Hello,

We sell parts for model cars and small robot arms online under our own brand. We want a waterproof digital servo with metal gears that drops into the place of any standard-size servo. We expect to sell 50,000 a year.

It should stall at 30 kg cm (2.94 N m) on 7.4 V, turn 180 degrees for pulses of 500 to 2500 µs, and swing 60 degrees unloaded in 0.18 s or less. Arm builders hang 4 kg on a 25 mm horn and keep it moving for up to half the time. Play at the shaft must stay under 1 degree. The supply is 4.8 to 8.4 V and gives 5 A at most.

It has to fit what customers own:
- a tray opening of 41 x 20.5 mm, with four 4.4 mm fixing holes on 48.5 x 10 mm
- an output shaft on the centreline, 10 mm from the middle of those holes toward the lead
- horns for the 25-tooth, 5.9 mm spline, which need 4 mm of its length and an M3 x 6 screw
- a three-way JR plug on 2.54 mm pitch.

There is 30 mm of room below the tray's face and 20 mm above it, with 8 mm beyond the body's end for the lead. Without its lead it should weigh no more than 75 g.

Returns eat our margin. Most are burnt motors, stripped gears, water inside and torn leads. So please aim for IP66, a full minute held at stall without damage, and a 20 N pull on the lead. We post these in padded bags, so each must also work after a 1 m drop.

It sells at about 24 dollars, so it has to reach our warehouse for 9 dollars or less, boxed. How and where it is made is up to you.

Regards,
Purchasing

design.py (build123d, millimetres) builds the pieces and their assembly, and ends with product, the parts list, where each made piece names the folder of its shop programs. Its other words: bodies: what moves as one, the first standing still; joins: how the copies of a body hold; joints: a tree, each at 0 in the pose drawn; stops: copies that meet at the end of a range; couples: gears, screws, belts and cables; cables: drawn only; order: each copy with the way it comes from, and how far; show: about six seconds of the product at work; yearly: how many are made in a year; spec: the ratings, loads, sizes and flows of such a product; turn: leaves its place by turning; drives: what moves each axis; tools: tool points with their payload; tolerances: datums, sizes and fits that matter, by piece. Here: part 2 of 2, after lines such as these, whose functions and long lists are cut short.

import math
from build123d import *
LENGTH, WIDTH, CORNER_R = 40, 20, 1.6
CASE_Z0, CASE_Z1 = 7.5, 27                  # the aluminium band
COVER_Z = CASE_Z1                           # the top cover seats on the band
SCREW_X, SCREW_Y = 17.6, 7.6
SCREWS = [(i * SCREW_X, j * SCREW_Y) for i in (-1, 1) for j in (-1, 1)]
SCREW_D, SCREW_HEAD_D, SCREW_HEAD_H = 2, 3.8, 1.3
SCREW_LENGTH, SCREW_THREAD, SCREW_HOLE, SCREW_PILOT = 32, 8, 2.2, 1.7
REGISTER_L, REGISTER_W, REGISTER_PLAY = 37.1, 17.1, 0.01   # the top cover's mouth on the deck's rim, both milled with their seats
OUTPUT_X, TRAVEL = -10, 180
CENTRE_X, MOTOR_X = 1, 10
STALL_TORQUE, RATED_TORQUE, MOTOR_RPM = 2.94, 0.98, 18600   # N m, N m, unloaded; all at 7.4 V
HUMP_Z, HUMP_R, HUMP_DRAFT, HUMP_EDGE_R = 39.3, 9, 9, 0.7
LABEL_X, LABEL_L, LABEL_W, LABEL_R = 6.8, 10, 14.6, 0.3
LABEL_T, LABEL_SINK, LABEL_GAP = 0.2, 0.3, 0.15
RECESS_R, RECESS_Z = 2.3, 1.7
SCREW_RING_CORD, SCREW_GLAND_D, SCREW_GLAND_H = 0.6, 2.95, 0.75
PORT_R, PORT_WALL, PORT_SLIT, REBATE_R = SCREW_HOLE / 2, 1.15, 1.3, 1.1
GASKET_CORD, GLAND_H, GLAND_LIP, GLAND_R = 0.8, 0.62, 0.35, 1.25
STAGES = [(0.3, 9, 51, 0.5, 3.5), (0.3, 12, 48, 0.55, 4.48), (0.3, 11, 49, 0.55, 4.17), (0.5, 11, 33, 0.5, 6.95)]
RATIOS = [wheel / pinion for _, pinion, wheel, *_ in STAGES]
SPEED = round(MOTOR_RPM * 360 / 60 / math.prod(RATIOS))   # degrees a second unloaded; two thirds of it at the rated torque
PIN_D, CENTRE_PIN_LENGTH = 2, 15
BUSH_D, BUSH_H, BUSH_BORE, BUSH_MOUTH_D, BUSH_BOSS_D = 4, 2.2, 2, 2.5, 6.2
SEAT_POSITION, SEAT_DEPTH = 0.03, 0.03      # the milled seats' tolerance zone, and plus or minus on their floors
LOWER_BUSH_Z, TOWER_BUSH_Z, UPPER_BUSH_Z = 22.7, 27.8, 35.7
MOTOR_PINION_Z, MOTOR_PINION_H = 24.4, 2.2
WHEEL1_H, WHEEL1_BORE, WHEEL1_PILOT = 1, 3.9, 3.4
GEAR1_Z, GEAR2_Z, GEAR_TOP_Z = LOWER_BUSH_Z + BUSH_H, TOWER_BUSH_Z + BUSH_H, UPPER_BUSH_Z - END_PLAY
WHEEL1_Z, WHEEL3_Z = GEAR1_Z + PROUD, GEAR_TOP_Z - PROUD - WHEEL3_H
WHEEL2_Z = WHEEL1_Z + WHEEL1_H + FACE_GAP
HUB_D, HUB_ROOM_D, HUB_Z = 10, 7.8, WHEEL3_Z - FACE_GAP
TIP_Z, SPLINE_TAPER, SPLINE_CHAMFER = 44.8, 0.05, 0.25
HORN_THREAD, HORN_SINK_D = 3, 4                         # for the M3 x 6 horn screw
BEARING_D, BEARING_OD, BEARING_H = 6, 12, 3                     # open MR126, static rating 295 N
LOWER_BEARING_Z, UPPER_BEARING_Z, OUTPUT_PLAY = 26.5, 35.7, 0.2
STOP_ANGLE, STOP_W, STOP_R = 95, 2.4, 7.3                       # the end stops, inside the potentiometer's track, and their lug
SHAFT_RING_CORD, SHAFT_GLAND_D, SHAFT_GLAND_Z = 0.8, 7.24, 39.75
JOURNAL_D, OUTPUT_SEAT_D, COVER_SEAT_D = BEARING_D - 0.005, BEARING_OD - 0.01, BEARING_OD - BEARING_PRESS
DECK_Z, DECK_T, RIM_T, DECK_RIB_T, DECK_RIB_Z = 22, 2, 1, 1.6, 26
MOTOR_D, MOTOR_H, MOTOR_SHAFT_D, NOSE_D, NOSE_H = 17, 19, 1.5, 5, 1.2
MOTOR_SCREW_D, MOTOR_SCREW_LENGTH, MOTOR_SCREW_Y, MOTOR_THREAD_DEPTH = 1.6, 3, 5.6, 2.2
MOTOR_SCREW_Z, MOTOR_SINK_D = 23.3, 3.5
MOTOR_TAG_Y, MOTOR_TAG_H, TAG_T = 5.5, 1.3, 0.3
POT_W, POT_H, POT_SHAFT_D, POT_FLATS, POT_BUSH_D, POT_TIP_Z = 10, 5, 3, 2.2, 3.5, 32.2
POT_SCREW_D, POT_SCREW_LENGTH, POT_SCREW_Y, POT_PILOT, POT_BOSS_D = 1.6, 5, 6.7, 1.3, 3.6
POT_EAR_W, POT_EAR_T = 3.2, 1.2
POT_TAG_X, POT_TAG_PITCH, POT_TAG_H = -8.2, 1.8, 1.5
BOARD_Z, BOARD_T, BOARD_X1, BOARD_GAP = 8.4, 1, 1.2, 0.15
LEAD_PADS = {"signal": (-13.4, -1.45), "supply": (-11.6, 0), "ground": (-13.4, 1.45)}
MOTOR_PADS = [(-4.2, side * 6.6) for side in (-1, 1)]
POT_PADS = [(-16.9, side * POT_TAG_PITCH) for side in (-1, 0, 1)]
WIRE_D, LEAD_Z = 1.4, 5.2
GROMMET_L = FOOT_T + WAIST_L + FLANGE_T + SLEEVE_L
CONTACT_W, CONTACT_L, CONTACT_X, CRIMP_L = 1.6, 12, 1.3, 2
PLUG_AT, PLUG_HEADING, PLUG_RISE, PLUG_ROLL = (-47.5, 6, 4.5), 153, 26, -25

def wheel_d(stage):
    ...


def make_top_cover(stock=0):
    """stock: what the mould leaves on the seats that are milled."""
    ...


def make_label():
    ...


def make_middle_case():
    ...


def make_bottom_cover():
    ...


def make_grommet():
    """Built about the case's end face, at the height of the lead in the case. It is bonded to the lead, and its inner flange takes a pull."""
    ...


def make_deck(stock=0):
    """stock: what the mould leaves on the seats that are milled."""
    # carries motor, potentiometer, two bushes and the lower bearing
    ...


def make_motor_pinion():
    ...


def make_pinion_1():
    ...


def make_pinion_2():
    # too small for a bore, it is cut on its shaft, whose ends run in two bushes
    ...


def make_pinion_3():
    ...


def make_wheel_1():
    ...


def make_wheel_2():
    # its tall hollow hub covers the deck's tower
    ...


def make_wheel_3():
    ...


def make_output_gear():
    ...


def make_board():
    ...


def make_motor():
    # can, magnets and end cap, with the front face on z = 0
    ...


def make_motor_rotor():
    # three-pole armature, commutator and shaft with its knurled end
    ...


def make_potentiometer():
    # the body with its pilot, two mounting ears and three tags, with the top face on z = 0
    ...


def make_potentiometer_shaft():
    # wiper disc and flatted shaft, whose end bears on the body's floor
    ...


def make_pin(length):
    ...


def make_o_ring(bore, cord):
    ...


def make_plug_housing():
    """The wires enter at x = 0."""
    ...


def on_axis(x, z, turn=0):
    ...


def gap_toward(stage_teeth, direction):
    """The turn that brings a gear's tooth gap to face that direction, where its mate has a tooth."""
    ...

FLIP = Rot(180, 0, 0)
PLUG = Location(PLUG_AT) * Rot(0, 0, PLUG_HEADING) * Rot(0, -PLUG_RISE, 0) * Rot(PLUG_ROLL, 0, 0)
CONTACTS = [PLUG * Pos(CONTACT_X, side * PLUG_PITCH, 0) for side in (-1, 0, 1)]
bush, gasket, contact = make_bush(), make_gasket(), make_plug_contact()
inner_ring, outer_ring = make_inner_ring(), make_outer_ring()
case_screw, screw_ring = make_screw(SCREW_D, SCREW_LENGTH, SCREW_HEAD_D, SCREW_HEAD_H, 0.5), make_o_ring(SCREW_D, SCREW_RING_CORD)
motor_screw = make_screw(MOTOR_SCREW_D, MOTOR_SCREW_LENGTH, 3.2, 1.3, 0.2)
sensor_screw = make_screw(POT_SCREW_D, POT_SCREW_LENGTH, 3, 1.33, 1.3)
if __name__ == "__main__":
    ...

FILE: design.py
    assembly = Compound(children=[
        Location() * make_middle_case(),  # Middle case-1
        Location() * make_top_cover(),  # Top cover-1
        Location() * make_bottom_cover(),  # Bottom cover-1
        Location() * make_deck(),  # Gear deck-1
        on_axis(LABEL_X, HUMP_Z - LABEL_SINK) * make_label(),  # Label-1
        on_axis(0, COVER_Z - GLAND_H / 2) * gasket,  # Case gasket-1
        on_axis(0, CASE_Z0 + GLAND_H / 2) * gasket,  # Case gasket-2
        on_axis(-LENGTH / 2, 0) * make_grommet(),  # Grommet-1
        *[Location((x, y, RECESS_Z)) * FLIP * case_screw for x, y in SCREWS],  # Case screw
        *[Location((x, y, RECESS_Z + SCREW_GLAND_H / 2)) * screw_ring for x, y in SCREWS],  # Screw O-ring
        on_axis(MOTOR_X, DECK_Z) * make_motor(),  # Motor-1
        on_axis(MOTOR_X, DECK_Z) * make_motor_rotor(),  # Motor rotor-1
        *[Location((MOTOR_X, side * MOTOR_SCREW_Y, MOTOR_SCREW_Z)) * motor_screw for side in (-1, 1)],  # Motor screw
        on_axis(OUTPUT_X, DECK_Z) * make_potentiometer(),  # Potentiometer-1
        on_axis(OUTPUT_X, DECK_Z) * make_potentiometer_shaft(),  # Potentiometer shaft-1
        *[Location((OUTPUT_X, side * POT_SCREW_Y, DECK_Z - POT_EAR_T)) * FLIP * sensor_screw for side in (-1, 1)],  # Potentiometer screw
        on_axis(0, BOARD_Z) * make_board(),  # Control board-1
        on_axis(CENTRE_X, LOWER_BUSH_Z) * bush,  # Pin bush-1
        on_axis(CENTRE_X, UPPER_BUSH_Z) * bush,  # Pin bush-2
        on_axis(MOTOR_X, UPPER_BUSH_Z) * bush,  # Pin bush-3
        on_axis(MOTOR_X, TOWER_BUSH_Z) * bush,  # Pin bush-4
        on_axis(CENTRE_X, LOWER_BUSH_Z) * make_pin(CENTRE_PIN_LENGTH),  # Centre pin-1
        on_axis(MOTOR_X, MOTOR_PINION_Z, 180) * make_motor_pinion(),  # Motor pinion-1
        on_axis(CENTRE_X, WHEEL1_Z, gap_toward(STAGES[0][2], 0)) * make_wheel_1(),  # Wheel 1-1
        on_axis(CENTRE_X, GEAR1_Z) * make_pinion_1(),  # Pinion 1-1
        on_axis(MOTOR_X, WHEEL2_Z, gap_toward(STAGES[1][2], 180)) * make_wheel_2(),  # Wheel 2-1
        on_axis(MOTOR_X, GEAR2_Z, 180) * make_pinion_2(),  # Pinion 2-1
        on_axis(CENTRE_X, WHEEL3_Z, gap_toward(STAGES[2][2], 0)) * make_wheel_3(),  # Wheel 3-1
        on_axis(CENTRE_X, GEAR_TOP_Z, gap_toward(STAGES[3][1], 180)) * FLIP * make_pinion_3(),  # Pinion 3-1
        on_axis(OUTPUT_X, 0) * make_output_gear(),  # Output gear-1
        on_axis(OUTPUT_X, LOWER_BEARING_Z) * inner_ring,  # Bearing inner ring-1
        on_axis(OUTPUT_X, LOWER_BEARING_Z) * outer_ring,  # Bearing outer ring-1
        on_axis(OUTPUT_X, UPPER_BEARING_Z) * inner_ring,  # Bearing inner ring-2
        on_axis(OUTPUT_X, UPPER_BEARING_Z) * outer_ring,  # Bearing outer ring-2
        on_axis(OUTPUT_X, SHAFT_GLAND_Z - SHAFT_RING_CORD / 2) * make_o_ring(BEARING_D, SHAFT_RING_CORD),  # Shaft O-ring-1
        PLUG * make_plug_housing(),  # Plug housing-1
        *[place * contact for place in CONTACTS],  # Plug contact
    ])

# The lead's middle core as it lies in its two loops: x, y, z, and the ribbon's roll (0 flat, 90 on edge)
LEAD_PATH = [(-30.7, 0.4, 5.3, 18), (-35, 1, 5.6, 48), (-39.5, 0, 6, 76), (-44, -3.5, 6.2, 90), (-49.5, -9.5, 5.5, 90), (-55, -17, 4.3, 90),
             (-60, -26, 3, 90), (-62.5, -33, 2.4, 90), (-61.5, -40, 2.2, 90), (-58, -45, 2.2, 90), (-53, -46, 2.2, 90), (-47.5, -43, 2.4, 90),
             (-42.5, -37, 3, 90), (-39.5, -28, 5, 90), (-38.5, -18, 8, 90), (-39.5, -9.5, 10.6, 90), (-45, -3.5, 11.2, 90), (-53.5, -2, 11, 90),
             (-60.5, -4.5, 10.5, 90), (-65, -11, 10, 90), (-66, -23, 9, 90), (-65.5, -34.5, 8.3, 90), (-62.5, -41.5, 7.7, 90), (-55, -46.5, 7.2, 90),
             (-46.5, -47.5, 6.8, 90), (-39, -43.5, 5.8, 95), (-34, -35.5, 4, 110), (-33, -24, 2.6, 135), (-36, -10.5, 1.8, 155), (-40, -0.5, 1.8, 160)]


def stop(point, direction):
    return ["case", [round(v, 2) for v in point], [round(v, 3) for v in Vector(direction).normalized()]]


def lead_core(side, pad, finish):
    """One core of the flat lead, from its pad through the grommet to its contact. side: -1 signal, 0 supply, 1 ground."""
    y, end_x = side * WIRE_D, -LENGTH / 2
    way = [stop((*pad, BOARD_Z), (-0.4, 0, -1)), stop((end_x + 2.9, y, LEAD_Z), (-1, 0, 0)), stop((end_x - GROMMET_L, y, LEAD_Z), (-1, 0, 0))]
    points = [Vector(way[-1][1][0], 0, LEAD_Z), *[Vector(p[:3]) for p in LEAD_PATH], Vector(PLUG_AT)]
    for before, at, after, (*_, roll) in zip(points, points[1:], points[2:], LEAD_PATH):
        heading = ((after - at).normalized() + (at - before).normalized()).normalized()
        across = heading.cross(Vector(0, 0, 1)).normalized().rotate(Axis((0, 0, 0), heading), roll)
        way.append(stop(at + across * y, heading))
    socket = Plane(CONTACTS[side + 1])
    way += [stop(socket.origin - socket.x_dir * 1.5, socket.x_dir), stop(socket.origin + socket.x_dir * CRIMP_L, socket.x_dir)]
    return {"d": WIRE_D, "finish": finish, "through": way}


def motor_wire(side, pad, finish):
    tag_z = DECK_Z - MOTOR_H - MOTOR_TAG_H / 2 - 0.1
    return {"d": 1.1, "finish": finish, "through": [
        stop((*pad, BOARD_Z), (0, 0, -1)), stop((pad[0] + 5.5, side * MOTOR_TAG_Y, tag_z), (1, 0, 0)), stop((MOTOR_X - TAG_T / 2, side * MOTOR_TAG_Y, tag_z), (1, 0, 0))]}


def sensor_wire(pad, finish):
    """With a fold, by which the board can be lifted out of the case for soldering."""
    (x, y), tag_z = pad, DECK_Z - POT_H - POT_TAG_H + 0.5
    bend_r, upper_z, lower_z = (POT_TAG_X - TAG_T / 2 - x) / 4, 14, 13.2
    return {"d": 0.7, "finish": finish, "through": [
        stop((x, y, BOARD_Z + BOARD_T), (0, 0, 1)), stop((x, y, upper_z), (0, 0, 1)), stop((x + bend_r, y, upper_z + bend_r), (1, 0, 0)),
        stop((x + 2 * bend_r, y, (upper_z + lower_z) / 2), (0, 0, -1)), stop((x + 3 * bend_r, y, lower_z - bend_r), (1, 0, 0)),
        stop((x + 4 * bend_r, y, lower_z), (0, 0, 1)), stop((x + 4 * bend_r, y, tag_z), (0, 0, 1))]}


def copies(name, count):
    return [f"{name}-{n + 1}" for n in range(count)]


def put(*names, way=1, travel=15):
    return {"put": list(names), "from": [0, 0, way], "travel": travel}


def hinge(body, x, z):
    return {"name": body, "type": "hinge", "on": "case", "moves": body, "at": [x, 0, z], "axis": [0, 0, 1]}


MOTOR = f"brushed DC motor 17 x 20, iron core, 7.4 V, {MOTOR_RPM} rpm, stall 14 mNm at 3.9 A, knurled shaft, self-holding 90 C bimetal cut-off in its end cap, in series with one brush"
SENSOR = "servo potentiometer 5 kOhm linear, 10 mm, 220 degree track, two mounting ears"
BEARING = "ball bearing MR126 open 6 x 12 x 3"
PLUG_UNIT = "JR plug, 3 sockets at 2.54 mm, crimped on a flat 22 AWG servo lead"

product = {
    "name": "Waterproof digital metal-gear servo, 30 kg cm",
    "yearly": 50000,
    "pieces": {
        "Top cover": {"folder": "top_cover", "material": "PBT-GF30", "finish": "#303032 plastic"},
        "Bottom cover": {"folder": "bottom_cover", "material": "PBT-GF30", "finish": "#303032 plastic"},
        "Gear deck": {"folder": "gear_deck", "material": "PBT-GF30", "finish": "#303032 plastic"},
        "Middle case": {"folder": "middle_case", "material": "aluminium 6063-T6", "finish": "#0a84e8 anodised aluminium"},
        # its print, which isn't drawn, warns that the case can be too hot to touch after a stall
        "Label": {"folder": "label", "material": "PET", "finish": "#3a3a3c plastic"},
        "Case gasket": {"folder": "case_gasket", "material": "silicone", "finish": "black rubber"},
        "Grommet": {"folder": "grommet", "material": "rubber NBR", "finish": "black rubber"},
        # bushes, gears, pin and bearings run in 0.4 g of lithium grease NLGI 2 with molybdenum disulphide, which isn't drawn
        "Pin bush": {"folder": "pin_bush", "material": "brass C360", "finish": "brass"},
        "Motor pinion": {"folder": "motor_pinion", "material": "brass C360", "finish": "brass"},
        "Wheel 1": {"folder": "wheel_1", "material": "brass C360", "finish": "brass"},
        "Pinion 1": {"folder": "pinion_1", "material": "case-hardening steel 16MnCr5", "finish": "steel"},
        "Wheel 2": {"folder": "wheel_2", "material": "case-hardening steel 16MnCr5", "finish": "steel"},
        "Pinion 2": {"folder": "pinion_2", "material": "case-hardening steel 16MnCr5", "finish": "steel"},
        "Wheel 3": {"folder": "wheel_3", "material": "case-hardening steel 16MnCr5", "finish": "steel"},
        "Pinion 3": {"folder": "pinion_3", "material": "case-hardening steel 16MnCr5", "finish": "steel"},
        "Output gear": {"folder": "output_gear", "material": "stainless steel 420", "finish": "stainless steel"},
        # varnished once its wires are soldered, which its steps don't list
        "Control board": {"folder": "control_board", "material": "FR4", "finish": "green plastic"},
        "Motor": {"bought": MOTOR, "finish": "zinc steel", "material": "steel", "grams": 13, "threads": [
            {"male": False, "d": MOTOR_SCREW_D, "pitch": 0.35, "from": [0, y, 0], "to": [0, y, -MOTOR_THREAD_DEPTH]} for y in (-MOTOR_SCREW_Y, MOTOR_SCREW_Y)]},
        "Motor rotor": {"bought": MOTOR, "finish": "steel", "material": "steel", "grams": 7},
        "Potentiometer": {"bought": SENSOR, "finish": "black plastic", "material": "PBT-GF30", "grams": 0.9},
        "Potentiometer shaft": {"bought": SENSOR, "finish": "black plastic", "material": "acetal (POM)", "grams": 0.3},
        "Bearing inner ring": {"bought": BEARING, "finish": "steel", "material": "bearing steel 100Cr6", "grams": 0.35},
        "Bearing outer ring": {"bought": BEARING, "finish": "steel", "material": "bearing steel 100Cr6", "grams": 0.9},
        "Centre pin": {"bought": f"hardened and ground dowel pin {PIN_D} h6 x {CENTRE_PIN_LENGTH}", "finish": "steel", "material": "bearing steel 100Cr6"},
        "Case screw": {"bought": f"thread-forming pan head screw {SCREW_D} x {SCREW_LENGTH}, full plain shank, cross recess, black zinc", "finish": "blackened steel", "material": "steel", "threads": [
            {"male": True, "d": SCREW_D, "pitch": -0.6, "from": [0, 0, SCREW_THREAD - SCREW_LENGTH], "to": [0, 0, -SCREW_LENGTH]}]},
        "Potentiometer screw": {"bought": f"TAPPING {POT_SCREW_D}x{POT_SCREW_LENGTH}"},
        "Motor screw": {"bought": f"ISO7045 M{MOTOR_SCREW_D}x{MOTOR_SCREW_LENGTH}"},   # set with thread lock
        "Shaft O-ring": {"bought": f"ORING {BEARING_D}x{SHAFT_RING_CORD}", "material": "rubber NBR"},
        "Screw O-ring": {"bought": f"ORING {SCREW_D}x{SCREW_RING_CORD}", "material": "rubber NBR"},
        "Plug housing": {"bought": PLUG_UNIT, "finish": "#303032 plastic", "material": "PA6", "grams": 0.25},
        "Plug contact": {"bought": PLUG_UNIT, "finish": "gold", "material": "phosphor bronze", "grams": 0.08},
    },
    "bodies": {
        "case": ["Middle case-1"],
        "output": ["Output gear-1", "Potentiometer shaft-1", "Bearing outer ring-1", "Bearing inner ring-2"],
        "gear 3": ["Wheel 3-1", "Pinion 3-1"],
        "gear 2": ["Wheel 2-1", "Pinion 2-1"],
        "gear 1": ["Wheel 1-1", "Pinion 1-1"],
        "rotor": ["Motor rotor-1", "Motor pinion-1"],
    },
    # The bushes are knurled, and they, the pin and the bearings are also shut in between deck and cover.
    # The wheels take their torque by the stubs' teeth, the motor pinion by the shaft's knurl, the potentiometer by its flats.
    "joins": [
        ["Pin bush-1", "Gear deck-1", "press"], ["Pin bush-2", "Top cover-1", "press"], ["Pin bush-3", "Top cover-1", "press"],
        ["Pin bush-4", "Gear deck-1", "press"], ["Motor pinion-1", "Motor rotor-1", "press"], ["Potentiometer shaft-1", "Output gear-1", "press"],
        *[[f"Pinion {n}-1", f"Wheel {n}-1", "press"] for n in (1, 2, 3)],
        ["Bearing outer ring-1", "Output gear-1", "press"], ["Bearing outer ring-2", "Top cover-1", "press"],
        ["Label-1", "Top cover-1", "glue"],
    ],
    "joints": [
        # the range is the controller's; the end stops lie 5 degrees beyond it and keep the wiper on its track
        {**hinge("output", OUTPUT_X, UPPER_BEARING_Z), "range": [-TRAVEL / 2, TRAVEL / 2]},
        hinge("gear 3", CENTRE_X, WHEEL3_Z), hinge("gear 2", MOTOR_X, HUB_Z), hinge("gear 1", CENTRE_X, WHEEL1_Z), hinge("rotor", MOTOR_X, DECK_Z),
    ],
    "stops": [{"joint": "output", "at": side * STOP_ANGLE, "between": ["Output gear-1", "Top cover-1"]} for side in (-1, 1)],
    "couples": [
        {"follows": "gear 3", "drive": "output", "ratio": -RATIOS[3], "between": ["Pinion 3-1", "Output gear-1"]},
        {"follows": "gear 2", "drive": "gear 3", "ratio": -RATIOS[2], "between": ["Pinion 2-1", "Wheel 3-1"]},
        {"follows": "gear 1", "drive": "gear 2", "ratio": -RATIOS[1], "between": ["Pinion 1-1", "Wheel 2-1"]},
        {"follows": "rotor", "drive": "gear 1", "ratio": -RATIOS[0], "between": ["Motor pinion-1", "Wheel 1-1"]},
    ],
    "drives": [{"joint": "output", "by": ["Motor-1", "Motor rotor-1"], "rated": RATED_TORQUE, "peak": STALL_TORQUE, "speed": SPEED, "brake": False}],
    # the payload hangs on the user's 25 mm horn and asks the rated torque; with no horn drawn, the tool point is the spline's tip
    "tools": [{"on": "Output gear-1", "at": [OUTPUT_X, 0, TIP_Z], "payload_kg": 4}],
    # Rails: VBAT, 4.8 to 8.4 V and 3.9 A at most, from the host and its fuse through the red and brown cores to J1;
    #        +3V3, 10 mA, from regulator U2 to controller U1, current amplifier U3 and the potentiometer.
    # Motor: H-bridge Q1, Q2, Q5 and Q6, by two wires from J2. Potentiometer: U1's converter, by three wires from J3.
    # Command: 500 to 2500 us pulses on the orange core to U1. There is no brake or stop input: the host cuts VBAT.
    # Overload: U1 reads the bridge's current at shunt R12 through U3 (0.5 V an ampere, 5 mA a count on its 2.5 V reference), and the
    #        case's temperature at thermistor R15. Its firmware, which is not part of this design, holds the current to 3.9 A, folds it
    #        back to 1.3 A when I2t above that passes 27 A2s (2 s of stall), cuts the drive at 70 C, and finds an open wiper by its pull-up.
    #        Should the firmware hang, the cut-off in the motor's end cap opens at 90 C and stays open until VBAT is cut.
    "cables": [
        lead_core(-1, LEAD_PADS["signal"], "#ff9a1e plastic"), lead_core(0, LEAD_PADS["supply"], "#f03020 plastic"), lead_core(1, LEAD_PADS["ground"], "#7a3a36 plastic"),
        motor_wire(-1, MOTOR_PADS[0], "red plastic"), motor_wire(1, MOTOR_PADS[1], "black plastic"),
        sensor_wire(POT_PADS[0], "red plastic"), sensor_wire(POT_PADS[1], "yellow plastic"), sensor_wire(POT_PADS[2], "green plastic"),
    ],
    "order": [
        # pressing wheel 3 on closes pinion 3's bore, so gear 3 is lapped to its gauge pin and washed after pressing
        *[{"group": f"gear {n}", "steps": [{"put": [f"Wheel {n}-1"]}, put(f"Pinion {n}-1", way=way)]} for n, way in ((1, 1), (2, 1), (3, -1))],
        {"group": "output", "steps": [{"put": ["Output gear-1"]}, put("Bearing inner ring-1", "Bearing outer ring-1", way=-1)]},
        {"group": "motor", "steps": [{"put": ["Motor-1", "Motor rotor-1"]}, put("Motor pinion-1")]},
        {"group": "cover", "steps": [{"put": ["Top cover-1"]}, put("Pin bush-2", "Pin bush-3", way=-1), put("Shaft O-ring-1", way=-1),
                                     put("Bearing inner ring-2", "Bearing outer ring-2", way=-1)]},
        {"put": ["Gear deck-1"]}, put("Pin bush-1", "Pin bush-4"),
        # each bush, bore, bearing and mesh is greased as its gear goes in; gear 1 is tucked into the tower's window
        {"put": ["@gear 1"], "turn": {"at": [CENTRE_X + wheel_d(0) / 2, 0, WHEEL1_Z + WHEEL1_H], "axis": [0, 1, 0], "angle": 19},
         "path": [[-2.8, 0, 1], [0, 0, 12]]},
        put("Centre pin-1"),
        # motor and potentiometer come with their wires soldered on; the first mesh is tried as the motor's screws are tightened
        put("@motor", way=-1), put(*copies("Motor screw", 2)),
        put("Potentiometer-1", "Potentiometer shaft-1", way=-1), put(*copies("Potentiometer screw", 2), way=-1),
        put("Middle case-1", way=-1, travel=30),   # with heat-conducting paste in the motor's seat
        put("@gear 2"),
        put("@output"),   # its lug toward the lead's end, onto the centred potentiometer, which an anvil backs
        put("@gear 3"), put("Case gasket-1", travel=25),
        put("@cover", travel=25),   # spline and shaft O-ring are greased first
        # the eight wires are soldered to the board outside the case, by their colours, and the grommet is bonded to the lead with cyanoacrylate
        put("Control board-1", way=-1),
        {"group": "bottom", "steps": [{"put": ["Bottom cover-1"]}, put("Grommet-1"), put("Case gasket-2")]}, put("@bottom", way=-1),
        put(*copies("Screw O-ring", 4), way=-1), put(*copies("Case screw", 4), way=-1, travel=40),
        put("Label-1"),
        # the plug comes on its lead, which is threaded through the grommet and soldered before the bottom cover goes on
        put("Plug housing-1", *copies("Plug contact", 3)),
    ],
    "show": [{"move": {"output": TRAVEL / 2}, "seconds": 1.5}, {"move": {"output": -TRAVEL / 2}, "seconds": 2.5},
             {"move": {"output": TRAVEL / 4}, "seconds": 1.2}, {"move": {"output": 0}, "seconds": 0.8}],
    "spec": {"grams": 63, "ip": 66,
             "volts": 8.4, "watts": 9,   # at the rated load; 33 W at stall
             "size": [None, None, TIP_Z], "mates": [["Output gear-1", f"M{HORN_THREAD}"]],
             "loads": [{"joint": "output", "newton_metres": STALL_TORQUE}]},
    "tolerances": {   # the registers, the seats that set the gears' centres, and the faces that set their end play
        "Top cover": {
            "datums": [[0, WIDTH / 2 - GLAND_LIP / 2, COVER_Z], [MOTOR_X, REGISTER_W / 2, COVER_Z + 1], [REGISTER_L / 2, WIDTH / 5, COVER_Z + 1]],
            "features": [*[{"at": [x, 0, UPPER_BUSH_Z + 1], "position": SEAT_POSITION} for x in (OUTPUT_X, CENTRE_X, MOTOR_X)],
                         *[{"at": [x, PIN_D / 2, UPPER_BUSH_Z + BUSH_H], "place": SEAT_DEPTH} for x in (CENTRE_X, MOTOR_X)]]},
        "Gear deck": {
            "datums": [[SCREW_X - PORT_R - PORT_WALL / 2, SCREW_Y, COVER_Z], [MOTOR_X, (REGISTER_W - REGISTER_PLAY) / 2, COVER_Z + 1],
                       [(REGISTER_L - REGISTER_PLAY) / 2, WIDTH / 5, COVER_Z + 1]],
            "features": [*[{"at": at, "position": SEAT_POSITION} for at in (
                             [OUTPUT_X, JOURNAL_D / 2, LOWER_BEARING_Z + 1], [CENTRE_X, 0, LOWER_BUSH_Z + 1], [MOTOR_X, 0, TOWER_BUSH_Z + 1])],
                         {"at": [MOTOR_X, 0, DECK_Z + 1], "size": "H8", "position": 2 * SEAT_POSITION},
                         *[{"at": [x, PIN_D / 2, z], "place": SEAT_DEPTH} for x, z in ((CENTRE_X, LOWER_BUSH_Z), (MOTOR_X, TOWER_BUSH_Z))]]},
    },
}
